Subject: remote-controlled tracked slope mower, 80 cm cut

We build mowing equipment for road and water authorities. Their crews still cut steep banks and ditches on foot, and people slip. We want a petrol-fuelled, remote-controlled tracked mower, so that the operator can stay off the bank. We plan on 300 a year.

It must cut 80 cm wide, with the height set from the handset over at least 40 to 130 mm. It works along, up and down banks of 45 degrees, and must stand still there with the engine dead. On the level it should reach 5 km/h. Crews carry petrol and have no mains at the roadside; one filling should last two hours of hard mowing.

It travels on a small trailer: no more than 1.6 m long, 1.4 m wide, 0.9 m high and 500 kg ready to work. A truck crane lifts it on and off. Banks are often soft, so keep the mean ground pressure below 20 kPa. Our trimmer and sprayer must hang on its front; both have a lug 38 mm wide for a 12 mm pin.

Expect rain, dust, wet cuttings, stones and hidden stumps. Driving into a stump with full push must not bend anything into the blade. Blade tips stay below 96.5 m/s, the limit we work to, and the blade stands within 5 seconds of a stop. There must be a stop on the machine as well as on the handset. Any circuit above 12 V is to be 48 V nominal, which our mechanics are trained for.

Our works cuts, bends, welds, machines and paints metal and assembles machines. Nearby we have foundries, a forge, gear cutters, spring makers, plastics and rubber moulders, die casters, platers and electronics firms.

**Design reasoning**

**What a 45 degree bank asks**

1. **Loads.** I plan on 380 kg dry, and 410 kg with fuel, oil, harness and clinging grass. Straight up the bank the tracks must pull 410 × 9.81 × sin 45° = 2.84 kN before rolling resistance. The other cases are standing there with a dead engine, pushing against a stump, and one track landing on a stone.

**Where the engine sits, and how its power reaches the tracks**

2. **The engine rides on the cutting deck.** On the frame it would drive a deck that moves 120 mm. Over the 338 mm between crankshaft and spindle, the belt would run up to atan(60/338) = 10° out of line, and jump off. On the deck both pulleys stay in one plane. The price is a heavier lift.

3. **Petrol-electric track drive.** A battery for 10.8 kW over two hours holds 21.6 kWh, about 145 kg at 150 Wh/kg, and can't be charged at the roadside. Hydraulic drive needs pressure hoses that flex with the deck, and a burst one puts oil in the ditch. A belt-driven 4 kW generator needs only three flexible cores to the frame. A rectifier holds the bus at 48 V.

4. **One 2.7 kW motor per track, through a 49:1 drop box.** The motor gives 5 N m, so the sprocket gets 5 × 49 × 0.96 = 235 N m. Climbing asks 1.42 kN × 0.153 m = 218 N m, which leaves little for rolling. The peak is 300 N m, and the reducer is rated at 400. At 5,200 rpm the track runs 6.1 km/h. An 8 N m spring-applied brake holds 392 N m at the sprocket. A motor in line with the sprocket would hang 108 mm above the ground near the machine's middle; the 135 mm drop box raises its underside to 219 mm.

**Stance and track tension**

5. **Wheelbase 794, track centres 1,060.** Two 180 mm rubber tracks give 410 × 9.81 / (2 × 180 × 794) = 14 kPa. I estimate the centre of mass at 318 mm high and 333 mm ahead of the sprocket. Sideways the machine tips at atan(620/318), about 63°. Nose uphill it tips at atan(333/318) = 46.3°.

6. **Sprung idlers.** A rigid screw tensioner would overload the track when a branch gets in. A slider in a 60 × 5 tube yields 30 mm and follows a stretched track by 20 mm. Its silicon-chrome spring presses with 69.2 N/mm × 80 mm = 5.5 kN, and on a worn track still with 69.2 × 60 = 4.15 kN. Reversing at peak torque pulls back with 2 × 300/0.153 = 3.9 kN. The 6% between them is within a spring's usual tolerance, so its drawing has to set a least force. A spring of 72.7 N/mm with 57 mm of preload would keep only 2.7 kN on a worn track, and backing up a 45° bank already pulls with 2 × 1.42 = 2.8 kN. When the idler has fully yielded, the spring has 245 mm of room; its 23 coils fill 219, and its wire bears 870 N/mm².

**Raising the deck and keeping the blade level**

7. **A parallelogram of two links and two arms, 291 mm long.** Vertical slides would clog with cuttings. One self-locking 4 kN actuator lifts a deck unit that I estimate at 148 kg, or 1.5 kN. Cut height runs from 30 to 150 mm. Links and arms turn in plastic bushes, on steel sleeves or on the rear shaft.

8. **Eccentric bushes level it.** At a cut height of 140 the links lie only 12° off the line of their pivots, 610 mm apart. An error of 1 mm along a link therefore tilts the 800 mm blade by 800/610/sin 12° = 6 mm. Each end of the rear shaft is bolted through a bush with 2.5 mm of throw, which is turned during assembly.

**Cutting and guarding**

9. **Belt drive, 125 to 200 mm.** The 3,600 rpm engine turns the blade at 2,250 rpm, so a tip at 400 mm runs 94 m/s. Peak torque at the spindle is 38.4 × 1.6 = 61 N m. An electromagnetic clutch with a brake stops the blade. The engine's slide moves 25 mm each way to fit and tension the belt.

10. **Two swinging blades on a 10 mm carrier.** A rigid bar would pass every stone's blow to the spindle. Each blade with its bush and bolt pulls with about 0.58 kg × 236² × 0.3 m = 10 kN. Blades are hardened 42CrMo4. The spindle runs in two sealed 6206 bearings, on an 8 mm doubler between two ribs.

11. **Flaps in front, chains behind.** Eight rubber flaps hang on a 12 mm S355 bar, their hems 5 mm below the cutting edge. One more, as low, closes each front corner, which would otherwise be open below 190 mm. A low stump that stands more than 50 mm above the cutting edge meets the bar first. In an 8 mm bar I estimate 270 N/mm² at a push of 3 kN, so at 3.9 kN, full peak push, it would be at its yield point.

**Frame, stops and wiring**

12. **A tube cage.** A 34 × 2.5 hoop carries two lifting shackles and a front clevis, 40 mm wide inside. The reducers sit between the track beams and 15 mm hangers, and so tie them together.

13. **Stopping.** The red button and the receiver each open two channels, which drop two relays in series. Clutch, track brakes and lift lose their supply together, and the ignition is grounded.

14. **Cables.** The three phase cores hang in a free quarter turn between deck and cabinet. Leads enter the cabinet through glands, and a hose feeds the engine from the tank.

**Making 300 a year**

- Plate and sheet: laser-cut and folded, which needs no tools of its own. Most large pieces get a 0.3 mm edge break so that the powder coat holds.
- Tubes: bent and notched to sit on each other, then MIG welded.
- Idlers, 1,200 a year: sand-cast iron, fed through the hub; tread and bearing seats are turned.
- Rollers: turned from cast PA6. A rib between the bearings keeps them on if the seats creep.
- Spindle, housing, axles, hubs and pulleys: turned, with their seats masked when they are coated.
- Tank: rotation-moulded HDPE with 3 mm walls. Belt cover: vacuum-formed ASA, its screw pockets drafted 15°.
- Bought: engine, clutch, generator, reducers, motors, brakes, actuators, tracks, bearings, belts, power electronics and radio.

**Assembly**

1. Weld and coat cage, beams, deck, links and arms.
2. Hang the rear arms and track drives in the cage.
3. Build the deck aside: spindle, power unit, blade belt, cover, shield, rotor, flaps and chains.
4. Bring it up from below; fit arms, links and actuator, and level the blade.
5. Fit beams with springs and wheels, then sprockets and tracks.
6. Fit tank, cabinet, hood and battery box.

**Service**

- A 210 × 290 hatch under the deck reaches clutch and belts.
- A nut on each beam's rear rod draws the idler back for a track change.
- Each blade hangs on one M12 bolt.

**Check against the brief**

- Cut 80 cm, height 40 to 130 mm: met, 799 mm and 30 to 150 mm.
- Along a 45° bank: stability met at about 63°; sideways grip missed on wet grass without the spikes named below.
- Straight up 45°: missed as a safe working angle. With the deck at 140 mm only 1.3° remains before it tips, so a bump would rear it. Nose downhill, stability is met: it tips at atan(461/318) = 55°. So it should climb such banks backward. Grip needs the spikes named below, and the motors' heat on a long climb is to be tested, at 218 of their 235 N m before rolling. If rolling takes more than the 17 N m left, the drop boxes need a higher ratio. To climb nose first it needs longer tracks, with the sprockets further back. How far has to be worked out: 0.21 m of length is free, but turning gets harder.
- Standing with a dead engine: brakes met, 392 against 218 N m; grip missed on wet grass. Not sliding asks for a friction coefficient of tan 45° = 1, more than rubber gives there, so the tracks need steel spikes, and a winch line if these slip. The spikes' length, number and hold in the rubber have to be worked out and tried on a bank.
- 5 km/h on the level: met, 6.1. Up 45° the 4 kW generator allows less than 4/2.84 = 1.4 m/s, or 5.1 km/h, because of losses, and takes power from the blade.
- Engine on a 45° bank: not shown. Its maker has to confirm oil and fuel supply at that angle, uphill, downhill and sideways; otherwise another engine is needed.
- Two hours: to be tested. 16 litres at an assumed 5 l/h last three.
- Size: met, 1.39 × 1.26 × 0.76 m, or 0.82 m high with the shackles upright.
- Mass: met, about 410 kg ready to work.
- Ground pressure: met, 14 kPa.
- Crane lifting: to be tested; the shackles' midpoint lies about 7 mm from the estimated centre of mass, lengthwise. Hoop and lugs have first to be worked out for the lift, and the plain shackles replaced by ones rated for lifting.
- Front tools: met, a 40 mm gap and 13 mm holes; the tools' loads are to be tested.
- Stump: to be tested. Full peak push is 3.9 kN, and down a 45° bank the weight adds 2.8 kN, which makes 6.7. The 12 mm flap bar then bears 270 × 6.7/3 × (8/12)² = 268 N/mm², below its yield point of 355. That holds only if the 4 mm nose cheeks keep its ends from turning. With free ends, a stump in the middle of its 770 mm would load it with 6,700 × 770/4 / (112 × 12²/6) = 480 N/mm², so the cheeks have to be worked out for that push too. A stump that ends less than 50 mm above the cutting edge passes under the bar and reaches the blades; carrier and spindle have to be worked out for that push. All these pushes are steady: running in at 1.7 m/s adds a blow of 410 × 1.7²/2 = 590 J, which bar, cheeks, carrier and spindle must also be worked out for.
- Tip speed: met at the governed 3,600 rpm, 94 m/s. About 3,690 rpm would reach the limit, so it is to be tested downhill, where the generator helps to drive the engine. If it gets there, the machine must descend more slowly, so that less power is fed back: a governor can only close the throttle. Blade stop in 5 s: to be tested.
- Stop on the machine: met. Stop and cut height on the handset: to be tested; the receiver is fitted, but the handset has still to be chosen. 48 V: met.
- Rain and dust: to be tested.
- Other weak spots: a slit of 7 mm stays open between each corner flap and the next one, so thrown stones need a test.

I have yet to draw the longer tracks and the spikes into the model that follows, and both hold up its release.

design.py (build123d, millimetres) builds the pieces and their assembly, and ends with product, the parts list, where each made piece names the folder of its shop programs. Its other words: bodies: what moves as one, the first standing still; joins: how the copies of a body hold; joints: a tree, each at 0 in the pose drawn; stops: copies that meet at the end of a range; loops: pins that close a linkage; couples: gears, screws, belts and cables; springs: their two ends; cables: drawn only; order: each copy with the way it comes from, and how far; show: about six seconds of the product at work; yearly: how many are made in a year; spec: the ratings, loads, sizes and flows of such a product; drives: what moves each axis; tools: tool points with their payload. Part 1 of 5:

FILE: design.py
"""Remote-controlled tracked slope mower, 80 cm cut. The nose points to -x; the deck stands at a cut height of 140."""
import math
from functools import cache

from build123d import *


SIDES = (-1, 1)  # left, right
X, Y, Z = Vector(1, 0, 0), Vector(0, 1, 0), Vector(0, 0, 1)
UP = (Align.CENTER, Align.CENTER, Align.MIN)
DOWN = (Align.CENTER, Align.CENTER, Align.MAX)
CLEAR = {3: 3.4, 4: 4.5, 5: 5.5, 6: 6.6, 8: 9, 10: 11, 12: 13, 16: 17}  # clearance holes
PITCH = {3: 0.5, 4: 0.7, 5: 0.8, 6: 1, 8: 1.25, 10: 1.5, 12: 1.75, 16: 2, 20: 2.5}
CLINCH_HOLE = {4: 5.4, 5: 6.4, 6: 8.7}
EDGE_BREAK, RELIEF_L = 0.3, 8  # on the cut edges of large sheet pieces, except in bend reliefs up to this long


def sin(degrees):
    return math.sin(math.radians(degrees))


def cos(degrees):
    return math.cos(math.radians(degrees))


def tan(degrees):
    return math.tan(math.radians(degrees))


def ring(diameter, count, start=0):
    """Places on a bolt circle."""
    return [(diameter / 2 * cos(start + 360 * k / count), diameter / 2 * sin(start + 360 * k / count)) for k in range(count)]


def grid(along, across):
    """The corners of a rectangle about the origin."""
    return [(i * along / 2, j * across / 2) for i in SIDES for j in SIDES]


# ---- Tracks and wheels
TRACK_Y, TRACK_W, TRACK_LINKS = 530, 180, 41  # stock rubber track 180 x 60 x 41
CARCASS, TREAD, CORD, GUIDE_H = 20, 12, 12, 20
WHEELBASE = 794
IDLER_R, ROLLER_R, SPROCKET_R = 112, 80, 141
IDLER = (-WHEELBASE / 2, IDLER_R + CARCASS + TREAD)
ROLLER = (0, ROLLER_R + CARCASS + TREAD)
SPROCKET = (WHEELBASE / 2, SPROCKET_R + CARCASS + TREAD)
TEETH, TOOTH_H, SPROCKET_T = 16, 19, 12
HUB_D, HUB_L, HUB_FACE, HUB_FLANGE_T, HUB_BOLTS = 55, 44, 28, 12, ring(92, 4, 45)
WHEEL_BEARING, WHEEL_RIB = (25, 52, 15), 5  # 6205, two to a wheel
WHEEL_HUB = 2 * WHEEL_BEARING[2] + WHEEL_RIB
AXLE_D, AXLE_SHOULDER, AXLE_END, CENTRE_HOLE = 32, 42, 101, 5  # its shoulder is 31 across, where a 6205 asks 30.6
END_WASHER, WHEEL_WASHER = (50, 5), (32, 5)

# ---- Track beams, measured along the beam from the idler's axis
BEAM_RISE = math.degrees(math.atan2(SPROCKET[1] - IDLER[1], WHEELBASE))
BEAM_D, BEAM_WALL, BEAM_FROM, BEAM_TO = 60, 5, 165, 555
BEAM_BORE = BEAM_D - 2 * BEAM_WALL
COLLAR_L, LIP_L, PLUG_L, PLUG_HEAD = 15, 10, 5, 8
CUFF_D, CLAMP_W, CLAMP_ANGLE = 64, 9, 55  # the clamp's screw lies this far above the outer side
SLIDER_NOSE, SLIDER_L, SLIDER_FLATS, SLIDER_PILOT = 32, 275, 44, 20
YIELD, SLACK = 30, 20  # the slider's travel back and forward; it takes up 40 of track, 1.6 %
GUIDE_BOLT, GREASE_AT, LOOP_AT = 182, 212, 280
GUIDE_HOLE, GREASE_HOLE = 10.5, 12.5
RELEASE_L, RELEASE_TAP = 325, 22  # the rod whose nut draws the slider back for a track change
GUIDE_SLOT = (GUIDE_BOLT + (SLACK - YIELD) / 2, YIELD + SLACK + GUIDE_HOLE)  # middle and length
SPRING_D, SPRING_WIRE, SPRING_COILS, SPRING_PRELOAD = 48, 9.5, 21, 80  # preset silicon-chrome wire, 69 N/mm: 5.5 kN on the idler, 4.15 with a worn track; peak torque or the ground's grip pull it back with 3.9
SPRING_L = BEAM_TO - PLUG_L - SLIDER_L
LOOP_ROD, LOOP_BEND = 10, 16
LOOP_PATH = [(-28, 0, 0), (-28, 0, 42), (28, 0, 42), (28, 0, 0)]
BEAM_PLATE_T = 10
BEAM_PLATE_Y = TRACK_Y - BEAM_D / 2  # its outer face
SIDE_X, SIDE_L, SIDE_T = -53, 262, 8
SIDE_BOLTS, SIDE_LOW, SIDE_HIGH = (-111, -49, 49, 111), 200, 352

# ---- Track drives: 49:1 drop box, motor and brake
DROP, DROP_ANGLE, LAYSHAFT, STAGE = 135, 55, 74, 7
REDUCER_Y, REDUCER_L = BEAM_PLATE_Y - BEAM_PLATE_T, 218
REDUCER_PILOT, OUTPUT_D, OUTPUT_SHOULDER = 90, 35, 6
FLANGE_BOLTS = ring(130, 6, 0)
HANGER_BOLTS = [(u, v) for u in (0, 55) for v in (-55, 55)]
MOTOR_L, MOTOR_FLANGE, MOTOR_SHAFT, MOTOR_BOLTS = 125, 130, 14, ring(116, 4, 45)
BRAKE_D, BRAKE_L, BRAKE_BORE, BRAKE_BOLTS, BRAKE_TAP = 104, 46, 19, ring(90, 3, 60), 12
BRAKE_DISC = (77, 7)
OUTPUT_KEY, SPINDLE_KEY, CRANK_KEY, GENERATOR_KEY = (10, 8, 36), (8, 7, 25), (6.35, 6.35, 66), (6, 6, 14)  # DIN 6885 A, and 1/4 inch square

# ---- Cage
TUBE, TUBE_WALL, TUBE_BEND = 34, 2.5, 80
GUARD, GUARD_WALL, GUARD_BEND = 25, 3, 55
NOTCH, HORN = TUBE + 0.2, 7  # a notched end stops this far short of the other tube's axis
HOOP_Y, HOOP_FRONT, HOOP_TOP, HOOP_FALL, HOOP_REAR = 240, -325, 725, 2, 537
LEG_LEAN, LEG_FOOT = 18, 262
RAIL_Y, RAIL_Z, RAIL_FRONT = 395, 392, -195
ARCH_X, FRONT_GUARD_X, POST_X, POST_FOOT = 255, -80, 360, 330
HANGER_T = 15  # 180 N/mm2 when the machine lands with twice its weight
HANGER_Y = HOOP_Y + TUBE / 2  # its inner face
REAR_LOOP = (635, 318)  # a tie loop on each hanger
MEMBER, MEMBER_AT, MEMBER_BOLTS = (50, 4), (600, 285), (-120, 120)  # rear cross member
CHOPPER, CHOPPER_X, CHOPPER_BOLTS = (400, 60, 40), 594, (-191, 191)  # on top of it, in the open air
PAD_X, PAD_L, PAD_T, PAD_BOLTS = 95, 260, 10, (-106, 0, 106)
PAD_TOP = RAIL_Z + TUBE / 2 + PAD_T
TAB_T, TAB_Y, TAB_BOLTS = 6, 200, (490, 650)
SHACKLES = [(FRONT_GUARD_X, -1, -12), (195, 1, -45)]  # x, side, the bow's angle where it rests
SHACKLE_RISE, SHACKLE_HALF, SHACKLE_LUG_T, CLEVIS_Y = 32, 24, 10, 23
RAIL_FLANGE_T, MOTOR_GUARD_T = 10, 3
STOP_AT, STOP_PLATE_T, STOP_STROKE = (66, -172), 3, 4  # on the hoop, from its front tube
BEARER = (20, 2)


def hoop_z(x):
    return HOOP_TOP - (x - HOOP_FRONT) * tan(HOOP_FALL)


def leg_x(z):
    return HOOP_REAR + (hoop_z(HOOP_REAR) - z) * tan(LEG_LEAN)


def on_leg(up, out):
    """A place (x, z) measured from the rear cross tube, up the leg and outward from it."""
    return (leg_x(RAIL_Z) - up * sin(LEG_LEAN) + out * cos(LEG_LEAN), RAIL_Z + up * cos(LEG_LEAN) + out * sin(LEG_LEAN))


def shoulder(out):
    """The corner (x, z) of a line that follows top rail and leg at this distance outside them."""
    half = (90 - LEG_LEAN - HOOP_FALL) / 2
    return (HOOP_REAR + out / cos(half) * sin(HOOP_FALL + half), hoop_z(HOOP_REAR) + out / cos(half) * cos(HOOP_FALL + half))


RAIL_WAY = Vector(cos(HOOP_FALL), 0, -sin(HOOP_FALL))
LEG_WAY = Vector(sin(LEG_LEAN), 0, -cos(LEG_LEAN))
LEG_OUT = Vector(cos(LEG_LEAN), 0, sin(LEG_LEAN))
HOOP_UP = Vector(sin(HOOP_FALL), 0, cos(HOOP_FALL))
HOOP_SIDE = [(leg_x(LEG_FOOT), LEG_FOOT), (HOOP_REAR, hoop_z(HOOP_REAR)), (HOOP_FRONT, HOOP_TOP)]
HOOP_PATH = [(x, -HOOP_Y, z) for x, z in HOOP_SIDE] + [(x, HOOP_Y, z) for x, z in HOOP_SIDE[::-1]]
ARCH_LEG, ARCH_SLOPE = 80, 35
ARCH_HALF = [(HOOP_Y - HORN * cos(ARCH_SLOPE), HORN * sin(ARCH_SLOPE)), (HOOP_Y - ARCH_LEG * cos(ARCH_SLOPE), ARCH_LEG * sin(ARCH_SLOPE))]
ARCH_PATH = [(0, -y, z) for y, z in ARCH_HALF] + [(0, y, z) for y, z in ARCH_HALF[::-1]]
ARCH_NOTCHES = [((0, s * HOOP_Y, 0), X) for s in SIDES]
RAIL_PATH = [(RAIL_FRONT, RAIL_Y, 0), (470, RAIL_Y, 0), (leg_x(RAIL_Z), 352, 0), (leg_x(RAIL_Z), HOOP_Y + HORN, 0)]
RAIL_BEND = 68


def rail_path(side):
    return [(x, side * y, z) for x, y, z in RAIL_PATH]


def rail_notch(side):
    return [((leg_x(RAIL_Z), side * HOOP_Y, 0), LEG_WAY)]


def guard_path(x):
    """A guard runs out from the top rail and down to the low rail, on whose axis its origin lies."""
    high = hoop_z(x) - RAIL_Z
    return [(0, RAIL_Y - HOOP_Y - HORN, high), (0, 0, high), (0, 0, HORN)]


def guard_notches(x):
    return [((0, RAIL_Y - HOOP_Y, hoop_z(x) - RAIL_Z), X), ((0, 0, 0), X)]


GUARD_NOTCH = NOTCH + 0.1  # room for the top rail's fall
POST_L, POST_HORN = hoop_z(POST_X) - POST_FOOT, 13
POST_NOTCH = [((0, 0, POST_L), RAIL_WAY)]
CROSS_NOTCHES = [((0, 0, s * HOOP_Y), X) for s in SIDES]

# ---- Deck lift: a parallelogram of two links and two arms
CUT_HEIGHT, CUT_RANGE, CUT_WIDTH = 140, (30, 150), 800
FRONT_PIVOT, REAR_PIVOT, REACH = (-207, 428), (402, 400), (-287, -48)
LINK_L = math.hypot(*REACH)
FRONT_PIN, REAR_PIN = [(x + REACH[0], z + REACH[1]) for x, z in (FRONT_PIVOT, REAR_PIVOT)]
EYE_D, EYE_L, FORK, BUSH, PIVOT_HOLE = 30, 40, 44, (16, 18, 17, 24), 12.5
SHIM, SHAFT_WASHER = (12, 18, 0.5), (10.5, 28, 4)  # sleeves and shaft go in loosely, and these are picked to fill the welded gaps
SLEEVE_L, SHAFT_END = FORK - 2 * SHIM[2], HANGER_Y - SHAFT_WASHER[2]
LEVELLING_HOLE, THROW = 20, 2.5  # each end of the rear shaft is bolted through an eccentric bush, which is turned until the blade runs level
ECCENTRIC_AT = (REAR_PIVOT[0], REAR_PIVOT[1] - THROW)
ECCENTRIC_L, ECCENTRIC_HEAD, ECCENTRIC_BORE = HANGER_T - 1, (27, 4), 10.2  # its spigot; its head across flats and high; the bolt's hole
LINK_D, LINK_WALL, LINK_STEP, LINK_HORN = 22, 3, 9, 9
LINK_NOTCHES = [((0, 0, z), Y) for z in (0, LINK_L)]
CHEEK_T, CHEEK_REAR, CHEEK_LOW, CHEEK_HIGH, WEB_T = 6, -116, 378, 450, 10
FRAME_EYE_Y = RAIL_Y - TUBE / 2 - CHEEK_T - FORK / 2
DECK_EYE_Y = FRAME_EYE_Y - 2 * LINK_STEP
ACTUATOR_X, ACTUATOR_W, ACTUATOR_PIN_Z, ROD_END_W = -165, 60, 322, 22
ACTUATOR_Y = -(FRAME_EYE_Y - FORK / 2 - CHEEK_T - 1 - ACTUATOR_W / 2)
TORSION, ARM_T, ARM_Y = (40, 5), 10, 211

# ---- Deck; its folds are given on the middle of the sheet
DECK_T, DECK_TOP, SKIRT_LOW = 4, 290, 125
DECK_MID, DECK_UNDER = DECK_TOP - DECK_T / 2, DECK_TOP - DECK_T
SKIRT_Y, CREASE_Z, SHOULDER_Y = 411, 251, 365
DECK_FRONT, DECK_REAR, TAIL_END, TAIL_Y = -548, 130, 335, 240
NOSE_TIP, NOSE_LOW, NOSE_BULGE, LIP_D = (-660, 394, 333), 190, 26, 12
TAIL_CORNER, WING_END, WING_LOW = (215, 298, DECK_MID), 268, 200
NOSE_GUSSET = [(DECK_FRONT, SHOULDER_Y, DECK_MID), (DECK_FRONT, SKIRT_Y, CREASE_Z), NOSE_TIP]
NOSE_CHEEK = [(DECK_FRONT, SKIRT_Y, SKIRT_LOW), (*NOSE_TIP[:2], NOSE_LOW), NOSE_TIP, NOSE_GUSSET[1]]
TAIL_GUSSET = [(DECK_REAR, SHOULDER_Y, DECK_MID), (DECK_REAR, SKIRT_Y, CREASE_Z), TAIL_CORNER]
TAIL_FOLD = math.degrees(math.atan2(SKIRT_Y - TAIL_CORNER[1], TAIL_CORNER[0] - DECK_REAR))  # the skirt is folded in behind the rotor
TAIL_L = (TAIL_CORNER[0] - DECK_REAR) / cos(TAIL_FOLD)
NOSE_RISE = math.degrees(math.atan2(NOSE_TIP[2] - DECK_MID, DECK_FRONT - NOSE_TIP[0]))
NOSE_L = (DECK_FRONT - NOSE_TIP[0]) / cos(NOSE_RISE)
NOSE_R = (NOSE_TIP[1] ** 2 + NOSE_BULGE**2) / (2 * NOSE_BULGE)
LIP_R, LIP_ANGLE = NOSE_R + LIP_D / 2 + 0.1, 2 * math.degrees(math.asin(NOSE_TIP[1] / NOSE_R))
CHEEK_FLARE = math.degrees(math.atan2(SKIRT_Y - NOSE_TIP[1], DECK_FRONT - NOSE_TIP[0]))
LUG_T, LUG_TOE, LUG_PEAK = 5, (-585, 328), (-492, 415)
BAR_X, BAR_T, BAR_Z, BAR_BOLT_X, BAR_BOLT_Z = -658, 12, (NOSE_LOW, 302), -621, (240, 280)  # it bears the tracks' push against a stump; behind the flaps
BAR_BEND_R, BAR_BOLT_L = 24, 35
BAR_BOW, BAR_KNEE = 20, 195  # the bar follows the nose's lip, 52 ahead of the blade, so that a flap folds back over the blade's wing
FLAPS, FLAP, FLAP_R, FLAP_TOP, FLAP_BOLT_Z = 8, (96, 190, 6), 4, 325, 270  # their hems hang 5 below the cutting edge
FLAP_STEP = FLAP[0] + 1
CORNER_HEM, CORNER_TOP = FLAP_TOP - FLAP[1], 230
CORNER_OUTLINE = [(-667, CORNER_HEM), (-557, CORNER_HEM), (-557, CORNER_TOP), (-667, CORNER_TOP)]  # a flap on each cheek of the nose
CORNER_BOLTS = [(BAR_BOLT_X, 212), (-585, 212)]  # the first passes through the bar too
CHAINS, CHAIN_STEP, CHAIN_ROD, CHAIN_AT = 26, 22, 8, (256, 268)
CHAIN_YS, COMB_T = [(k - (CHAINS - 1) / 2) * CHAIN_STEP for k in range(CHAINS)], 3
WING_Y = TAIL_CORNER[1] - DECK_T / 2
RIB_XS, RIB_T, RIB_H = (-304, -148, -70), 6, 60  # before and behind the spindle, and under the pedestal's front
DOUBLER_T, DOUBLER_W = 8, 240  # carries the spindle between two ribs
COVER_X, COVER_R, COVER_T, COVER_END = -290, 205, 3, -77
COVER_POCKET, POCKET_DRAFT = 34, 15  # a round pocket in the wall at each bolt
COVER_SCREWS = [(x, s * y) for x, y in ((-427, 136), (-120, 193)) for s in SIDES]

# ---- Blade drive
SPINDLE, CRANK, GENERATOR = (-226, 0), (110, 35), (250, -112)
SPINDLE_BEARING = (30, 62, 16)  # 6206
HOUSING_D, HOUSING_LOW, HOUSING_TOP, HOUSING_FLANGE, HOUSING_BOLTS = 78, 186, 296, (140, 12), ring(112, 4, 45)
HOUSING_SEAT = DECK_UNDER - DOUBLER_T
PULLEY_SEAT, PULLEY_TOP, PULLEY_TAP, CARRIER_TAP = 28, 332, 26, 32
BLADE_T, BLADE_W, BLADE_PIVOT, BLADE_BUSH, BLADE_WING = 5, 70, 260, 28, 30
BUSH_SPIGOT, CARRIER_SPIGOT, CARRIER_WASHER = 20, 28, (78, 5)  # a bush's spigot bears its blade's pull of 10 kN; the washer covers the drive pins
BLADE_TIP = math.floor(math.sqrt((CUT_WIDTH / 2) ** 2 - (BLADE_W / 2) ** 2)) - BLADE_PIVOT
BLADE_BEVEL = 25
CARRIER_T, CARRIER_LOW, DRIVE_PINS = 10, CUT_HEIGHT + BLADE_T + 0.5, ring(64, 2, 0)
CARRIER_TOP = CARRIER_LOW + CARRIER_T
B_BELT, A_BELT = (14, 11, 4.2, 190), (11, 10, 2.8, 118)  # ISO 4184 sections B and SPA: pitch width, height, pitch line below the top, largest pulley with a 34 degree groove
CLUTCH_PULLEY, SPINDLE_PULLEY, ENGINE_PULLEY, GENERATOR_PULLEY = 125, 200, 112, 80  # pitch diameters; the blade turns at 2250 rpm, 94 m/s at its tips
BLADE_BELT_Z, CHARGE_BELT_Z, SMALL_PULLEY_W = 315, 366, 20
CRANK_D, GENERATOR_SHAFT, CLUTCH_LOW, CLUTCH_STOP = 25.4, 20, 301, 145
PEDESTAL_X, PEDESTAL_Y, PEDESTAL_TOP, PEDESTAL_T = (-75, TAIL_END), 200, 377, 5
CLUTCH_ARM, CLUTCH_LEAD, LEAD_HOLE = (PEDESTAL_TOP - 30, PEDESTAL_TOP - 26), (286, -10), 20
CLUTCH_PIN, CLUTCH_SLEEVE, CLUTCH_FLOAT = 35, 14, 3  # the torque arm's slot floats on a rubber sleeve: 3 each way along the arm, and 5 along the pin
THROTTLE, THROTTLE_HOLES, THROTTLE_H, THROTTLE_STROKE = (120, 176), [(-26, 0), (26, 0)], 125, 40
SLIDE_T, SLIDE_X, SLIDE_TRAVEL = 10, (-36, 320), 25  # forward to lay the blade belt on, back to take up its wear
MOUNT_Z = PEDESTAL_TOP + SLIDE_T
SLIDE_BOLTS = [(45, -175), (140, -175), (190, 175), (280, 175)]
ENGINE_BOLTS = ring(254, 4, 45)  # the 10 inch circle of vertical-shaft engines
GENERATOR_BOLTS, GENERATOR_FOOT, GENERATOR_TRAVEL = [(53, 53), (53, -53), (-53, -53)], 11, 7  # its slotted feet tension its belt
CHARGE_ANGLE = math.degrees(math.atan2(GENERATOR[1] - CRANK[1], GENERATOR[0] - CRANK[0]))
JACK_X, JACK_T, JACK_YS, JACK_Z, JACK_L = -68, 10, (-110, 110), 408, 70
HATCH, HATCH_AT, HATCH_T, HATCH_RIM = (210, 290), (110, -5), 3, 22  # to the clutch, both belts and the engine's bolts
HATCH_BOLTS = grid(HATCH[0] + HATCH_RIM, HATCH[1] - 2 * HATCH_RIM)
SILENCER, SILENCER_D, SILENCER_L, PIPE_D = (-240, 500), 120, 360, 30
TAIL_PIPE = [(40, 150), (88, 150), (88, 240), (-25, 240)]  # from the silencer's middle; it blows forward from under the shield's wing, past the frame at every cut height
HEAT_GUARD_T, HEAT_GUARD_GAP, HEAT_GUARD_L, HEAT_GUARD_WRAP = 0.8, 8, 400, 210  # round the silencer's top, back and underside
APRON_L, APRON_Y = 130, (-80, 150)  # the guard's apron lies between the header pipes and the belt cover
SHIELD_T, SHIELD_X, SHIELD_Y, SHIELD_Z, SHIELD_VENT = 1.5, (-335, -190), 205, (405, 640), 14
SHIELD_SCREWS = [(SILENCER[0], SILENCER[1] + dz) for dz in (-40, 40)]

# ---- Tank
TANK_X, TANK_Y, TANK_Z, TANK_R, TANK_WALL = (-105, 300), (-378, -190), (456, 684), 20, 3  # 16 litres
TANK_SIZE = [b - a for a, b in (TANK_X, TANK_Y, TANK_Z)]
TANK_MID = Vector(*[(a + b) / 2 for a, b in (TANK_X, TANK_Y, TANK_Z)])
FILLER_Y, FILLER, SENDER_Y, SENDER_HOLE, OUTLET, OUTLET_HOLE = -335, (48, 18), -276, 30, (-250, 485), 12
FILLER_BORE = 44
STRAP_XS, STRAP_W, STRAP_T = (TANK_MID.X - 80, TANK_MID.X + 80), 30, 2
STRAP_LOW, STRAP_INNER, STUD_ZS = 439, -170, (500, 615)
LINER_W, LINER_T = STRAP_W + 4, 2  # rubber under each strap
DRAW, DRAW_D, STRAP_SLOT = 12, 20, 4  # the rubber buffer against which the inner bolt draws a strap down, 15 high when free, and the strap's slot each way
STRAP_Y = TANK_Y[0] - STRAP_T  # its outer face
TRAY_T, TANK_GUARD_T, TANK_GUARD_Z = 3, 1.5, (462, 642)

# ---- Hood, cabinet and battery box
SHEET, SKIN, CABINET_T = 2, 1.5, 3  # battery box; hood and panels; the cabinet, whose aluminium spreads the drivers' heat
HOOD_OUT, HOOD_Y, PANEL_Y, CABINET_Y = 9, 222, 220, 217
HOOD_UNDER = HOOD_OUT - SKIN / 2
WALL_X, FLOOR_Z = POST_X + TAB_T + SKIN + CABINET_T, 458  # the inner faces
WINDOW_W, WINDOW_REACH, WINDOW_R = 80, 20, 6  # in the cabinet's lower bend; the generator swings into it when the deck is low and both belts are taken up
HOOD_LOW, HOOD_YS, HOOD_TOP_X, HOOD_TOP_YS = 42, (-160, 0, 160), 388, (-150, 150)
ANTENNA_UP, PLUG_AT = 245, (455, 158)
BAFFLE_T, BAFFLE_GAP, BAFFLE_Y, BAFFLE_UP = 1, 9, 200, (125, 232)  # behind the hood's slots
GLAND, GLAND_HOLE, GLAND_FLATS, GLAND_THREAD, GLAND_H, GLAND_NUT = 32, 32.2, 36, 10, 35, (41, 7)  # M32 x 1.5
CASE, CASE_WALL, CASE_LID, CASE_SCREWS, CASE_LUGS = (220, 140, 81), 3, 12, grid(202, 122), grid(238, 50)  # the board's sealed box
CASE_GLANDS, CASE_GLAND_X = (-68, 0, 68), 420
WALL_GLANDS, FLOOR_GLANDS = [(-150, 672), (45, 490), (135, 488)], [(575, -76), (575, 76), (580, -10), (CASE_GLAND_X, 0)]
BOARD, BOARD_Z, BOARD_UP, BOARD_HOLES = (180, 110, 1.6), 628, 13, [*grid(170, 100), (0, -50), (0, 50)]
DRIVERS, DRIVER_HOLES = [(505, s * 168) for s in SIDES], grid(136, 76)
FLOOR_UNITS = {"Contactor": (498, 92), "Capacitor": (510, -90)}
SINK, SINK_AT, FAN_H, FAN_BORE, FAN_HOLES = (80, 100), (512, -15), 25, 76.4, grid(71.5, 71.5)  # for the rectifier, over a window in the floor
RECTIFIER, RECTIFIER_HOLES, RECTIFIER_POSTS, FUSE_H = (74, 96, 36), grid(62, 84), [(-18, 20), (14, 20)], 18  # plus, minus
RECEIVER, TILT_SENSOR = (158, 590), (-150, 575)
BOARD_PLUGS = {"stop": (-72, 45), "fuel": (-58, 45), "lift": (-37, 45), "left driver": (-13, 45), "right driver": (13, 45), "receiver": (36, 45), "throttle": (56, 45), "engine": (72, 44),
               "left brake": (-16, 31), "contactor": (0, 31), "right brake": (16, 31), "clutch": (81, 26), "supply": (81, 3)}
UNIT_HOLES = [(-35, 0), (35, 0)]
RECEIVER_HOLES, TILT_HOLES = [(0, -56), (0, 56)], [(0, -23), (0, 23)]
UNIT_FOOT = 4
BOX_X, BOX_Y, BOX_TOP = (-55, 245), (265, 412), 598
BATTERY, BATTERY_AT = (181, 77, 160), (PAD_X, 318)  # 12 V, 18 Ah
BATTERY_POSTS, TERMINAL_H, TERMINAL_TAP, FUSE_TAB = [(65, -26), (65, 26)], 8, 13, 1.5  # plus, minus
HOLD_DOWN_BOLTS = [(BATTERY_AT[0] + s * (BATTERY[0] / 2 + 20), BATTERY_AT[1]) for s in SIDES]
LID_SCREWS = [(x, y) for x in (BOX_X[0] + 18, BOX_X[1] - 18) for y in (295, 385)]
KEY_AT, BOX_GLAND = (380, 545), (300, 500)


# ---------------------------------------------------------------- drawing aids
def rounded(points, radii, close):
    """Edges through points, each corner rounded by its radius, or chamfered if that is negative."""
    points, runs = [Vector(p) for p in points], []
    for k, (p, r) in enumerate(zip(points, radii)):
        if not r or not close and k in (0, len(points) - 1):
            runs.append([p])
            continue
        a, b = (points[k - 1] - p).normalized(), (points[(k + 1) % len(points)] - p).normalized()
        half = math.radians(a.get_angle(b)) / 2
        reach = -r if r < 0 else r / math.tan(half)
        crown = [p + (a + b).normalized() * (r / math.sin(half) - r)] if r > 0 else []
        runs.append([p + a * reach, *crown, p + b * reach])
    edges = []
    for k, run in enumerate(runs):
        if len(run) > 1:
            edges.append(Edge.make_three_point_arc(*run) if len(run) == 3 else Edge.make_line(*run))
        after = runs[(k + 1) % len(runs)][0]
        if (close or k < len(runs) - 1) and (after - run[-1]).length > 1e-6:
            edges.append(Edge.make_line(run[-1], after))
    return edges


def outline(*corners):
    """A face with corners (x, y) or (x, y, radius)."""
    face = Face(Wire(rounded([c[:2] for c in corners], [c[2] if len(c) > 2 else 0 for c in corners], True)))
    return face if face.normal_at().Z > 0 else -face


def mirrored(*half):
    """The corners of an outline that is symmetric about x, from those on one side."""
    return [*half, *[(c[0], -c[1], *c[2:]) for c in half[::-1]]]


def beside(points, by):
    """The same line moved to its left."""
    points, out = [Vector(p[:2]) for p in points], []
    for k, p in enumerate(points):
        a = (p - points[k - 1] if k else points[1] - p).normalized()
        b = (points[k + 1] - p).normalized() if k < len(points) - 1 else a
        q = p + Z.cross(a + b) * (by / (1 + a.dot(b)))
        out.append((q.X, q.Y))
    return out


def folded(thickness, radius, *line):
    """The section of a sheet folded along its middle line; a third number gives a fold its own inside radius."""
    faces = []
    for side in SIDES:
        face = beside(line, side * thickness / 2)
        for k in range(1, len(line) - 1):
            a, b, c = (Vector(p[:2]) for p in line[k - 1:k + 2])
            inside = (b - a).cross(c - b).Z * side > 0
            face[k] += ((line[k][2] if len(line[k]) > 2 else radius) + (0 if inside else thickness),)
        faces.append(face)
    return outline(*faces[0], *faces[1][::-1])


def belt_line(r1, r2, distance):
    """The loop round two wheels, the first at the origin and the second on x."""
    s = (r1 - r2) / distance
    c = math.sqrt(1 - s * s)
    a, b = (r1 * s, r1 * c), (distance + r2 * s, r2 * c)
    return Wire([Edge.make_line(a, b), Edge.make_three_point_arc(b, (distance + r2, 0), (b[0], -b[1])),
                 Edge.make_line((b[0], -b[1]), (a[0], -a[1])), Edge.make_three_point_arc((a[0], -a[1]), (-r1, 0), a)])


def holes(diameter, places):
    """Round holes in the open sketch."""
    with Locations(*places):
        Circle(diameter / 2, mode=Mode.SUBTRACT)


def post(diameter, start, end, places=((0, 0),), plane=Plane.XY, mode=Mode.ADD):
    """Round bars from start to end along the plane's normal, on the open part."""
    with Locations(*[plane * Pos(*p, min(start, end)) for p in places]):
        Cylinder(diameter / 2, abs(end - start), align=UP, mode=mode)


def bore(diameter, start, end, places=((0, 0),), plane=Plane.XY):
    post(diameter, start, end, places, plane, Mode.SUBTRACT)


def block(x, y, z, mode=Mode.ADD):
    """A box between two values on each axis, on the open part."""
    with Locations(tuple(sum(v) / 2 for v in (x, y, z))):
        Box(*[abs(b - a) for a, b in (x, y, z)], mode=mode)


def break_edges(sheet, size, vent=0):
    """Chamfers the open sheet piece on both faces: its outline, its cut-outs, and its round holes of the diameter vent. With size 0 it stays as the laser leaves it."""
    if not size:
        return
    faces_at, rims = {}, []
    for face in sheet.faces():
        for edge in face.edges():
            faces_at.setdefault(edge, []).append(face)
    skin = list(sheet.faces().filter_by(GeomType.PLANE).sort_by(SortBy.AREA)[-2:])
    for face in skin:  # grows over the bends
        for edge in face.edges():
            other = next(f for f in faces_at[edge] if f != face)
            if face.normal_at(edge @ 0.5).dot(other.normal_at(edge @ 0.5)) > 0.999:
                skin += [other] * (other not in skin)
            elif math.isclose(2 * edge.radius, vent) if edge.is_closed else edge.length > RELIEF_L:
                rims.append(edge)
    chamfer(rims, size)


def at(origin, z=Z, x=None):
    return Location(Plane(origin=Vector(origin), x_dir=x, z_dir=z))


ALONG_X = Plane.YZ  # places are (y, z), depth is x
ALONG_Y = Plane.XZ  # places are (x, z), depth is -y


def turned(profile):
    """A piece turned about z from corners (radius, z)."""
    with BuildPart() as piece:
        with BuildSketch(Plane.XZ):
            add(outline(*profile))
        revolve(axis=Axis.Z)
    return piece.part


def sleeve_profile(inside, outside, length, edge=0.5):
    return [(inside / 2, 0, -edge), (outside / 2, 0, -edge), (outside / 2, length, -edge), (inside / 2, length, -edge)]


def tapped_end(z, way, thread, depth):
    """The corners of a blind tapped hole in the end of a shaft, from its mouth to the drill's point."""
    core, deep = round(thread - PITCH[thread], 1) / 2, depth + 4 * PITCH[thread]
    return [(thread / 2, z), (thread / 2, z + way * depth), (core, z + way * depth), (core, z + way * deep), (0, z + way * (deep + core * tan(20)))]


def flank(pitch_diameter, belt):
    """The slope of a groove's side. ISO 4183: 34 degrees on small pulleys, 38 on large ones."""
    return tan(17 if pitch_diameter <= belt[3] else 19)


def groove(pitch_diameter, z, belt):
    """The corners of a V-belt groove, from below."""
    width, _, above, _ = belt
    side = [(pitch_diameter / 2 + out, width / 2 + out * flank(pitch_diameter, belt)) for out in (above, -11)]
    return [(r, z - half) for r, half in side] + [(r, z + half) for r, half in side[::-1]]


def keyway(shaft, key):
    """How far a hub's keyway reaches from the axis."""
    return round(shaft / 2 + 0.4 * key[1] + 0.3, 1)


def key_floor(shaft, key):
    return shaft / 2 - 0.6 * key[1]


def key_slot(shaft, key, z, mode=Mode.SUBTRACT):
    """The seat of a key on the +x side of the open shaft, with its middle at z."""
    extrude(slot_face(key[2], key[0]).moved(at((key_floor(shaft, key), 0, z), X, Z)), amount=key[1], dir=X, mode=mode)


def slot_face(length, width):
    return outline(*[(x, y, width / 2) for x, y in mirrored((-length / 2, width / 2), (length / 2, width / 2))])


def tube(path, diameter, wall, radius=0, notches=(), notch=NOTCH):
    """Tube or rod (wall 0) bent through a path, and notched to sit on other tubes."""
    with BuildPart() as piece:
        with BuildSketch(Plane(origin=path[0], z_dir=Vector(path[1]) - Vector(path[0]))):
            Circle(diameter / 2)
            if wall:
                Circle(diameter / 2 - wall, mode=Mode.SUBTRACT)
        sweep(path=Wire(rounded(path, [radius] * len(path), False)))
        for centre, way in notches:
            bore(notch, -diameter, diameter, plane=Plane(origin=centre, z_dir=way))
    return piece.part


def facet_plane(corners, side=1):
    a, b, c = (Vector(x, side * y, z) for x, y, z in corners[:3])
    return Plane(origin=a, x_dir=b - a, z_dir=(b - a).cross(c - a))


def facet(corners, gaps, radius):
    """The flat outline of a deck plate with these corners, each edge set back by its gap for an open corner seam."""
    flat, out = [facet_plane(corners).to_local_coords(Vector(c)) for c in corners], []
    for k, p in enumerate(flat):
        a, b = (p - flat[k - 1]).normalized(), (flat[(k + 1) % len(flat)] - p).normalized()
        q = p + (b * gaps[k - 1] - a * gaps[k]) / a.cross(b).Z
        out.append((q.X, q.Y, radius))
    return outline(*out)


# ---------------------------------------------------------------- standard parts
HEX = {6: (10, 4, 5.2, 7), 8: (13, 5.3, 6.8, 9.2), 10: (16, 6.4, 8.4, 11.4), 11.11: (15.9, 7), 12: (18, 7.5, 10.8, 14.4), 16: (24, 10, 14.8, 19.6)}  # flats, head, nut, locking nut
WASHER = {10: (10.5, 20, 2), 12: (13, 24, 2.5)}
WELD_NUT = {8: (14, 6.5), 12: (19, 10)}
FLANGE_HEAD = {6: (14.2, 6.6, 1.1), 8: (18, 8.1, 1.2)}


def hexagon(flats, height):
    with BuildPart() as head:
        with BuildSketch():
            RegularPolygon(flats / 2, 6, major_radius=False)
        extrude(amount=height)
        Cone(flats / 2 + 1.7 * height, flats / 2 - 0.2, height, align=UP, mode=Mode.INTERSECT)
    return head.part


def shank(d, length):
    return turned([(0, 0), (0, -length), (d / 2, -length, -min(0.6, 0.12 * d)), (d / 2, 0)])


@cache
def make_bolt(d, length):
    with BuildPart() as bolt:
        add(hexagon(*HEX[d][:2]))
        add(shank(d, length))
    return bolt.part


@cache
def make_flange_bolt(d, length):
    across, high, edge = FLANGE_HEAD[d]
    with BuildPart() as bolt:
        add(hexagon(HEX[d][0], high))
        add(turned([(0, 0), (across / 2, 0), (across / 2, edge), (0, edge + 0.22 * across)]))
        add(shank(d, length))
    return bolt.part


def socket(flats, top, depth):
    extrude(Face(Wire.make_polygon([(*p, top) for p in ring(flats / cos(30), 6)])), amount=depth, dir=-Z, mode=Mode.SUBTRACT)


@cache
def make_cap_screw(d, length):
    head, key = {4: (7, 3), 5: (8.5, 4), 6: (10, 5)}[d]
    with BuildPart() as screw:
        add(turned([(0, 0), (head / 2, 0), (head / 2, d, -0.08 * d), (0, d)]))
        add(shank(d, length))
        socket(key, d, 0.55 * d)
    return screw.part


@cache
def make_button_screw(d, length):
    head, high, key = {5: (9.5, 2.75, 3), 6: (10.5, 3.3, 4), 8: (14, 4.4, 5)}[d]
    with BuildPart() as screw:
        add(turned([(0, 0), (head / 2, 0), (head / 2, 0.15 * high), (0.4 * head, 0.62 * high), (0.24 * head, high), (0, high)]))
        add(shank(d, length))
        socket(key, high, 0.6 * high)
    return screw.part


def make_flap_bolt():
    with BuildPart() as screw:
        add(make_button_screw(8, BAR_BOLT_L))
        post(17.8, 0, 1.5)
    return screw.part


def make_board_screw():
    with BuildPart() as screw:
        add(turned([(0, 0), (2.8, 0), (2.8, 2.4, 1.3), (0, 2.4)]))
        add(shank(3, 6))
        block((-1.4, 1.4), (-0.3, 0.3), (1.2, 2.4), Mode.SUBTRACT)
        block((-0.3, 0.3), (-1.4, 1.4), (1.2, 2.4), Mode.SUBTRACT)
    return screw.part


@cache
def make_shoulder_screw(shoulder_d, length, d, thread):
    with BuildPart() as screw:
        post(1.5 * shoulder_d, 0, 0.75 * shoulder_d)
        post(shoulder_d - 0.03, -length, 0)
        add(shank(d, length + thread))
        socket(shoulder_d / 2, 0.75 * shoulder_d, 0.4 * shoulder_d)
    return screw.part


@cache
def make_nut(d, locking=True):
    flats, _, high, collar = HEX[d]
    with BuildPart() as nut:
        add(hexagon(flats, high))
        if locking:
            add(turned([(0, high), (0.47 * flats, high), (0.47 * flats, collar, 0.07 * flats), (0, collar)]))
        bore(d, 0, collar)
    return nut.part


def make_dome_nut():
    with BuildPart() as nut:
        add(hexagon(10, 4.8))
        add(turned([(0, 4.8), (4.75, 4.8), (4.75, 12, 4.5), (0, 12)]))
        bore(6, 0, 7.2)
    return nut.part


@cache
def make_washer(d):
    return turned(sleeve_profile(*WASHER[d], edge=0))


@cache
def make_clinch_nut(d):
    across, high = {4: (7.9, 2), 5: (8.7, 2), 6: (11, 4)}[d]
    with BuildPart() as nut:
        post(across, 0, high)
        post(CLINCH_HOLE[d], -0.9, 0)
        bore(d, -1, high)
    return nut.part


def make_stud():
    return turned([(0, 0), (3, 0), (3, 10, -0.6), (0, 10)])


@cache
def make_inner_ring(size):
    inside, outside, width = size
    return turned(sleeve_profile(inside, inside + 0.32 * (outside - inside), width, edge=0))


@cache
def make_outer_ring(size):
    inside, outside, width = size
    seal, race = (inside + 0.32 * (outside - inside)) / 2 + 0.05, outside / 2 - 0.16 * (outside - inside)
    return turned([(seal, 0.3), (race, 0.3), (race, 0), (outside / 2, 0), (outside / 2, width), (race, width), (race, width - 0.3), (seal, width - 0.3)])


@cache
def make_key(key):
    with BuildPart() as piece:
        extrude(slot_face(key[2], key[0]), amount=key[1])
    return piece.part


def make_drive_pin():
    return turned([(0, 0), (5, 0, -0.8), (5, 20, -0.8), (0, 20)])


def make_bush():  # inside the eye
    inside, outside, length, flange = BUSH
    return turned([(inside / 2, 1), (flange / 2, 1), (flange / 2, 0), (outside / 2, 0), (outside / 2, 1 - length, -0.5), (inside / 2, 1 - length)])


def make_lead_grommet():
    r, panel, lip = LEAD_HOLE / 2, SLIDE_T, 1.5
    return turned([(r - 3, 2.2, 0.4), (r + lip, 2.2, 0.9), (r + lip, 0), (r, 0), (r, -panel), (r + lip, -panel), (r + lip, -panel - 2.2, 0.9), (r - 3, -panel - 2.2, 0.4)])


def make_gland():  # its cap squeezes a rubber insert with one hole for each cable; drawn as an open bore
    with BuildPart() as gland:
        add(hexagon(GLAND_FLATS, 8.4))
        add(turned([(0, -GLAND_THREAD), (GLAND / 2, -GLAND_THREAD, -0.8), (GLAND / 2, 14), (17.5, 14), (17.5, GLAND_H, 5), (0, GLAND_H)]))
        with Locations((0, 0, 12)):
            add(hexagon(GLAND_FLATS, 14))
        bore(24, -GLAND_THREAD, GLAND_H)
    return gland.part


def make_gland_nut():
    with BuildPart() as nut:
        add(hexagon(*GLAND_NUT))
        bore(GLAND, 0, GLAND_NUT[1])
    return nut.part


def make_release_rod():  # inside the beam
    return shank(12, RELEASE_L)


def make_grease_nipple():
    with BuildPart() as nipple:
        add(hexagon(7, 3))
        add(shank(6, 5.5))
        add(turned([(0, 3), (3, 3), (2.45, 4.4), (2.45, 5.8), (3.25, 6.8), (3.25, 7.9), (1.6, 10.5), (0, 10.5)]))
    return nipple.part


def make_tube_plug():
    """Three soft ribs, 0.7 larger than the tube's bore, grip it."""
    r = TUBE / 2 - TUBE_WALL
    ribs = [(r - dr, z - dz) for z in (-2, -6, -10) for dr, dz in ((1.2, 0), (-0.35, 0), (-0.35, 0.9), (1.2, 0.9))]
    return turned([(0, 4), (TUBE / 2, 4, 2), (TUBE / 2, 0), (r - 1.2, 0), *ribs, (r - 1.2, -13), (r - 2.8, -13), (r - 2.8, 0), (0, 0)])


def make_hole_plug():
    """Six fingers snap behind the sheet."""
    with BuildPart() as plug:
        add(turned([(0, 2), (10, 2, 1.5), (10, 0), (7.95, 0), (7.95, -SKIN), (8.4, -SKIN - 0.4), (7.4, -9), (6.8, -9), (6.8, 0), (0, 0)]))
        with Locations((0, 0, -0.8)), PolarLocations(8, 6):
            Box(8, 1.8, 9, align=DOWN, mode=Mode.SUBTRACT)
    return plug.part


def make_belt(section, d1, d2, distance):
    """With the flanks that it takes on its pulleys."""
    width, height, above, _ = section
    low, top = width / 2 - (height - above) * flank(max(d1, d2), section), width / 2 + above * flank(min(d1, d2), section)
    line = belt_line(d1 / 2, d2 / 2, distance)
    start = line @ 0
    with BuildPart() as belt:
        with BuildSketch(Plane(origin=start, x_dir=Z.cross(line % 0), z_dir=line % 0)):
            add(outline(*mirrored((above - height, low), (0, width / 2), (above, top))))
        sweep(path=line)
    return belt.part


# ---------------------------------------------------------------- tracks, wheels and beams
def make_track():
    """Lies in x, y about the idler's axis, with the sprocket on x."""
    span = math.dist(IDLER, SPROCKET)
    cord = belt_line(IDLER_R + CORD, SPROCKET_R + CORD, span)
    first = cord.param_at_point((span + (SPROCKET_R + CORD) * cos(BEAM_RISE), -(SPROCKET_R + CORD) * sin(BEAM_RISE)))

    def stations(shift):
        marks = [(first + (k + shift) / TRACK_LINKS) % 1 for k in range(TRACK_LINKS)]
        return [at(cord @ u + Z.cross(cord % u) * -CORD, Z.cross(cord % u), cord % u) for u in marks]

    with BuildPart() as link:  # a cross bar with two cleats on each side of the sprocket holes, and a pair of guide lugs
        for side in SIDES:
            with Locations((0, side * 50, CARCASS - 2)):
                Wedge(26, 8, 78, 5, 1, 21, 77, rotation=(90, 0, 0), align=(Align.CENTER, Align.MIN, Align.CENTER))
            with Locations((0, side * 25, CARCASS - 2), (0, side * 75, CARCASS - 2)):
                Wedge(30, TREAD + 2, 26, 10, 4, 20, 22, rotation=(90, 0, 0), align=(Align.CENTER, Align.MIN, Align.CENTER))
            with Locations((0, side * 19, 2)):
                Wedge(30, GUIDE_H + 2, 18, 6, 2, 24, 16, rotation=(-90, 0, 0), align=(Align.CENTER, Align.MIN, Align.CENTER))
    with BuildPart() as track:
        with BuildSketch():
            add(Face(belt_line(IDLER_R + CARCASS, SPROCKET_R + CARCASS, span)))
            add(Face(belt_line(IDLER_R, SPROCKET_R, span)), mode=Mode.SUBTRACT)
        extrude(amount=TRACK_W / 2, both=True)
        with Locations(*stations(0)):
            Box(34, SPROCKET_T + 4, 3 * CARCASS, mode=Mode.SUBTRACT)
        with Locations(*stations(0.5)):
            add(link.part)
    return track.part


def wheel_bore(low, high, tight):
    """Two press seats with a rib between them, from the outer end."""
    r, width = (WHEEL_BEARING[1] - tight) / 2, WHEEL_BEARING[2]
    return [(r, high, -0.8), (r, width + WHEEL_RIB), (r - 3, width + WHEEL_RIB), (r - 3, width), (r, width), (r, low, -0.8)]


IDLER_RIM = (-6, 34)
IDLER_WEB = [(40, 0), (42, 22, 5), (98, 22, 5), (100, IDLER_RIM[0], 2)]  # the hollow back, as cast
IDLER_FACE = [(99, IDLER_RIM[1], 2), (95, 30, 3), (47, 30, 3), (42, WHEEL_HUB, 2)]
IDLER_PROFILE = [*wheel_bore(0, WHEEL_HUB, 0.02), *IDLER_WEB, (IDLER_R, IDLER_RIM[0], 3), (IDLER_R, IDLER_RIM[1], 4), *IDLER_FACE]
# Polyamide creeps on its seats: the rib between the two clamped bearings keeps the roller on.
ROLLER_PROFILE = [*wheel_bore(0, 48, 0.08), (ROLLER_R, 0, 5), (ROLLER_R, 40, 8), (44, 40, 3), (42, 48, 3)]
AXLE_HALF = [(AXLE_D / 2 + 0.03, AXLE_SHOULDER, -0.5), (WHEEL_BEARING[0] / 2, AXLE_SHOULDER), (WHEEL_BEARING[0] / 2, AXLE_SHOULDER + WHEEL_HUB - 1, -0.8),
             (8, AXLE_SHOULDER + WHEEL_HUB - 1), (8, AXLE_END, -1.5), (CENTRE_HOLE / 2, AXLE_END), (0, AXLE_END - CENTRE_HOLE / 2 / tan(30))]
AXLE_PROFILE = [(c[0], -c[1], *c[2:]) for c in AXLE_HALF[::-1]] + AXLE_HALF
WHEEL_SPACER_PROFILE = sleeve_profile(25.5, 32, WHEEL_RIB, 0.3)
COLLAR_PROFILE = [(BEAM_BORE / 2, 0, -0.5), (35, 0, -2), (35, COLLAR_L, -1), (29, COLLAR_L), (29, COLLAR_L + LIP_L, -1), (BEAM_BORE / 2, COLLAR_L + LIP_L, -1)]
PLUG_PROFILE = [(7, -PLUG_HEAD, -0.5), (BEAM_D / 2, -PLUG_HEAD, -1.5), (BEAM_D / 2, 0), (BEAM_BORE / 2 - 0.25, 0), (BEAM_BORE / 2 - 0.25, PLUG_L, -1), (7, PLUG_L, -0.5)]
CUP_PROFILE = [(3, -4.5), (6, -4.5, -0.5), (6, 0), (14, 0), (14, 18, -1), (10.5, 18, -0.5), (10.5, 5), (3, 5)]
SLIDER_R, SLIDER_END = BEAM_BORE / 2 - 0.3, SLIDER_L + SLIDER_PILOT  # 0.6 of play outlasts the beam's welds
SLIDER_PROFILE = [(0, -SLIDER_NOSE), (SLIDER_R, -SLIDER_NOSE, -3), (SLIDER_R, SLIDER_L, -1), (13.5, SLIDER_L), (13.5, SLIDER_END, -2), *tapped_end(SLIDER_END, -1, 12, RELEASE_TAP)]
HUB_PROFILE = [(OUTPUT_D / 2, 0, -1), (HUB_D / 2, 0, -1), (HUB_D / 2, HUB_FACE - HUB_FLANGE_T), (57, HUB_FACE - HUB_FLANGE_T, -1), (57, HUB_FACE, -0.5),
               (HUB_D / 2, HUB_FACE), (HUB_D / 2, HUB_L, -1), (OUTPUT_D / 2, HUB_L, -1)]


def make_idler():
    return turned(IDLER_PROFILE)


def make_roller():
    return turned(ROLLER_PROFILE)


def make_axle():
    return turned(AXLE_PROFILE)


def make_wheel_spacer():  # between the inner rings
    return turned(WHEEL_SPACER_PROFILE)


def make_beam_collar():
    return turned(COLLAR_PROFILE)


def make_beam_plug():  # the spring's seat
    return turned(PLUG_PROFILE)


def make_grease_cup():
    return turned(CUP_PROFILE)


def make_tie_loop():
    return tube(LOOP_PATH, LOOP_ROD, 0, LOOP_BEND)


def make_beam_tube():
    with BuildPart() as beam:
        post(BEAM_D, BEAM_FROM, BEAM_TO)
        bore(BEAM_BORE, BEAM_FROM, BEAM_TO)
        bore(GUIDE_HOLE, -BEAM_D, BEAM_D, [(0, GUIDE_BOLT)], ALONG_X)
        bore(GREASE_HOLE, 0, BEAM_D, [(0, GREASE_AT)], ALONG_X)
    return beam.part

def make_slider():
    with BuildPart() as slider:
        add(turned(SLIDER_PROFILE))
        for side in SIDES:
            block((side * SLIDER_FLATS / 2, side * BEAM_D), (-BEAM_D, BEAM_D), (-SLIDER_NOSE, SLIDER_NOSE), Mode.SUBTRACT)
        with BuildSketch(ALONG_X):
            Circle(AXLE_D / 2)
            with Locations((0, GUIDE_SLOT[0])):
                SlotOverall(GUIDE_SLOT[1], GUIDE_HOLE, rotation=90)
        extrude(amount=BEAM_D, both=True, mode=Mode.SUBTRACT)
    return slider.part


def make_tension_spring():  # inside the beam
    return turned(sleeve_profile(SPRING_D - 2 * SPRING_WIRE, SPRING_D, SPRING_L, edge=0))


def make_bellows():  # its nose grips the slider too, and its folds follow the stroke; drawn as a still sleeve
    """Its cuff is stretched by 3 % over the collar's lip."""
    folds = [(r, LIP_L + 2 + 3 * k) for k, r in enumerate([29.5, 32.5] * 6)]
    inside = [(28.2, 0), (28.2, LIP_L), *[(r - 2, z) for r, z in folds], (SLIDER_R, 46), (SLIDER_R, 50)]
    return turned([*inside, (28, 50), (28, 47), *[(r + 1, z) for r, z in folds[::-1]], (CUFF_D / 2, LIP_L), (CUFF_D / 2, 0)])


def make_hose_clamp():
    """The worm's housing lies on +x."""
    r = CUFF_D / 2
    with BuildPart() as clamp:
        add(turned(sleeve_profile(CUFF_D, CUFF_D + 1.4, CLAMP_W, edge=0)))
        block((r + 0.2, r + 6), (-9, 9), (0, CLAMP_W))
        post(CLAMP_W - 0.4, -9, 9, [(r + 6, CLAMP_W / 2)], ALONG_Y)
        with Locations(at((r + 6, 9, CLAMP_W / 2), Y, X)):
            add(hexagon(7, 6))
    return clamp.part


def drive_place(u, v):
    """Where a place on the reducer's faces lies in x, z."""
    return (SPROCKET[0] + u * cos(DROP_ANGLE) - v * sin(DROP_ANGLE), SPROCKET[1] + u * sin(DROP_ANGLE) + v * cos(DROP_ANGLE))


def make_beam_plate(edge_break=EDGE_BREAK):  # behind the track
    """Carries the side plate, the inner end of the roller's axle and the reducer."""
    front, (x, z) = SIDE_X - SIDE_L / 2, SPROCKET
    with BuildPart() as plate:
        with BuildSketch(ALONG_Y):
            add(outline((front, 138, 5), (-52, 142, 15), (-26, 84, 20), (26, 84, 20), (50, 138, 15), (255, 135, 60), (x - 30, z - 84, 80), (x + 84, z - 84, 80),
                        (x + 84, z + 84, 80), (x - 30, z + 84, 80), (255, 218, 60), (front, 218, 5)))
            holes(AXLE_D, [ROLLER])
            holes(REDUCER_PILOT + 0.4, [SPROCKET])
            holes(CLEAR[10], [drive_place(*p) for p in FLANGE_BOLTS])
            holes(10, [(SIDE_X + x, SIDE_LOW) for x in SIDE_BOLTS])
        extrude(amount=BEAM_PLATE_T / 2, both=True)
        break_edges(plate, edge_break)
    return plate.part


def make_roller_hanger():
    with BuildPart() as plate:
        with BuildSketch(ALONG_Y):
            add(outline((-55, 56, 5), (-26, -28, 20), (26, -28, 20), (55, 56, 5)))
            holes(AXLE_D, [(0, 0)])
        extrude(amount=BEAM_PLATE_T / 2, both=True)
    return plate.part


def make_side_plate():
    """Steps out from the low rail, round the deck and under the track, to the beam."""
    high, low = RAIL_Y + 5 + SIDE_T / 2, BEAM_PLATE_Y + SIDE_T / 2
    with BuildPart() as plate:
        with BuildSketch(ALONG_X):
            add(folded(SIDE_T, 10, (low, SIDE_LOW - 15), (low, 235), (431, 256), (high, 320), (high, SIDE_HIGH + 16)))
        extrude(amount=SIDE_L / 2, both=True)
        bore(CLEAR[10], -TRACK_Y, -low + 10, [(x, SIDE_LOW) for x in SIDE_BOLTS], ALONG_Y)
        bore(CLEAR[10], -high - 10, 0, [(x, SIDE_HIGH) for x in SIDE_BOLTS], ALONG_Y)
    return plate.part


def make_sprocket():
    def spot(radius, degrees, corner):
        return (radius * cos(degrees), radius * sin(degrees), corner)

    step, tip = 360 / TEETH, SPROCKET_R + TOOTH_H
    with BuildPart() as sprocket:
        with BuildSketch():
            add(outline(*[spot(r, k * step + a, c) for k in range(TEETH) for r, a, c in ((SPROCKET_R, -5.5, 6), (tip, -2.2, 4), (tip, 2.2, 4), (SPROCKET_R, 5.5, 6))]))
            for k in range(4):
                add(outline(*[spot(r, 90 * k + a, 20) for r, a in ((72, -20), (128, -19), (128, 19), (72, 20))]), mode=Mode.SUBTRACT)
            holes(HUB_D + 0.4, [(0, 0)])
            holes(CLEAR[10], HUB_BOLTS)
        extrude(amount=SPROCKET_T)
    return sprocket.part


def make_sprocket_hub():  # behind the sprocket
    with BuildPart() as hub:
        add(turned(HUB_PROFILE))
        block((0, keyway(OUTPUT_D, OUTPUT_KEY)), (-OUTPUT_KEY[0] / 2, OUTPUT_KEY[0] / 2), (0, HUB_L), Mode.SUBTRACT)
        bore(10, HUB_FACE - HUB_FLANGE_T, HUB_FACE, HUB_BOLTS)
    return hub.part


def thick_washer(size, bolt):
    with BuildPart() as washer:
        with BuildSketch():
            Circle(size[0] / 2)
            holes(CLEAR[bolt], [(0, 0)])
        extrude(amount=size[1])
    return washer.part


def make_end_washer():
    return thick_washer(END_WASHER, 12)


def make_wheel_washer():
    return thick_washer(WHEEL_WASHER, 16)


# ---------------------------------------------------------------- track drives: z points out along the output shaft, x to the motor
BACK = -REDUCER_L
FIRST_STAGE, LAST_STAGE, CAVITY = (BACK + 25, BACK + 50), (BACK + 60, BACK + 100), (BACK + 20, -80)
OUTPUT_END = OUTPUT_SHOULDER + HUB_L - 2
OUTPUT_KEY_Z = OUTPUT_SHOULDER + HUB_L / 2


def make_reducer_case():
    with BuildPart() as case:
        for grow, low, high in ((-3, BACK, -60), (0, -150, -130)):  # the two halves, and the flange at their split
            extrude(Face(belt_line(80 + grow, 72 + grow, DROP)).moved(Pos(0, 0, low)), amount=high - low, dir=Z)
        fillet(case.edges().group_by(Axis.Z)[-1], 10)
        post(110, -60, -14)
        post(160, -14, 0)
        post(REDUCER_PILOT, 0, 4)
        with Locations((0, 0, -37)):
            with PolarLocations(60, 6, 30):
                Box(20, 8, 46)
        with Locations(at((DROP + 66, 0, -100), X)):
            add(hexagon(19, 10))  # filler plug
        with BuildSketch(Plane.XY.offset(CAVITY[0])):
            add(Face(belt_line(66, 52, DROP)))
        extrude(amount=CAVITY[1] - CAVITY[0], mode=Mode.SUBTRACT)
        bore(42.1, CAVITY[1], 4)
        bore(OUTPUT_D + 0.1, BACK + 10, CAVITY[0])
        bore(17.1, BACK + 10, CAVITY[1] + 10, [(LAYSHAFT, 0)])
        bore(26.1, BACK, CAVITY[0], [(DROP, 0)])
        bore(12.1, CAVITY[1], CAVITY[1] + 10, [(DROP, 0)])
        bore(10, -14, 0, FLANGE_BOLTS)
        bore(10, BACK, BACK + 16, HANGER_BOLTS)
        bore(6, BACK, BACK + 14, [(DROP + x, y) for x, y in MOTOR_BOLTS])
    return case.part


def make_reducer_output():
    with BuildPart() as shaft:
        post(OUTPUT_D, BACK + 10.2, OUTPUT_END)
        post(42, LAST_STAGE[1], OUTPUT_SHOULDER)
        post(2 * LAYSHAFT * STAGE / (STAGE + 1) - 0.5, *LAST_STAGE)
        post(52, CAVITY[1] - 8, CAVITY[1] - 0.2)
        key_slot(OUTPUT_D, OUTPUT_KEY, OUTPUT_KEY_Z)
        bore(12, OUTPUT_END - 28, OUTPUT_END)
    return shaft.part


def make_reducer_layshaft():
    with BuildPart() as shaft:
        post(17, BACK + 10.2, CAVITY[1] + 9.8)
        post(2 * LAYSHAFT / (STAGE + 1) - 0.5, *LAST_STAGE)
        post(2 * (DROP - LAYSHAFT) * STAGE / (STAGE + 1) - 0.5, *FIRST_STAGE)
    return shaft.part


def make_reducer_input():
    """Its hollow end takes the motor's keyed shaft."""
    with BuildPart() as shaft:
        post(26, BACK + 0.2, BACK + 24)
        post(2 * (DROP - LAYSHAFT) / (STAGE + 1) - 0.5, BACK + 24, FIRST_STAGE[1])
        post(12, FIRST_STAGE[1], CAVITY[1] + 9.8)
        bore(MOTOR_SHAFT, BACK, BACK + 22)
        block((0, 9.3), (-2.5, 2.5), (BACK, BACK + 22), Mode.SUBTRACT)
    return shaft.part


def make_motor_stator():
    with BuildPart() as motor:
        add(turned([(0, 0), (MOTOR_FLANGE / 2, 0), (MOTOR_FLANGE / 2, -10), *[(r, -z - dz) for z in range(10, 110, 10) for r, dz in ((47, 0), (47, 6), (52, 6), (52, 10))][:-1],
                    (52, -MOTOR_L), (0, -MOTOR_L)]))
        block((44, 62), (-22, 22), (-95, -45))  # terminal box, with the Hall sensors' plug
        bore(62, -108, -16)
        bore(20.1, -MOTOR_L, 0)
        bore(CLEAR[6], -10, 0, MOTOR_BOLTS)
        bore(5, -MOTOR_L, BRAKE_TAP - MOTOR_L, BRAKE_BOLTS)  # in the cast-iron end shield, on which the brake's disc rubs
    return motor.part


def make_motor_rotor():
    with BuildPart() as rotor:
        post(61, -107.8, -16.2)
        post(20, -MOTOR_L, 0.2)
        post(MOTOR_SHAFT, 0, 21)
        post(BRAKE_BORE, -MOTOR_L - 24, -MOTOR_L)
        block((4, 9), (-2.5, 2.5), (3, 19))  # keys 5 x 5 and 6 x 6
        block((6, 12), (-3, 3), (-MOTOR_L - 19, -MOTOR_L - 2))
    return rotor.part
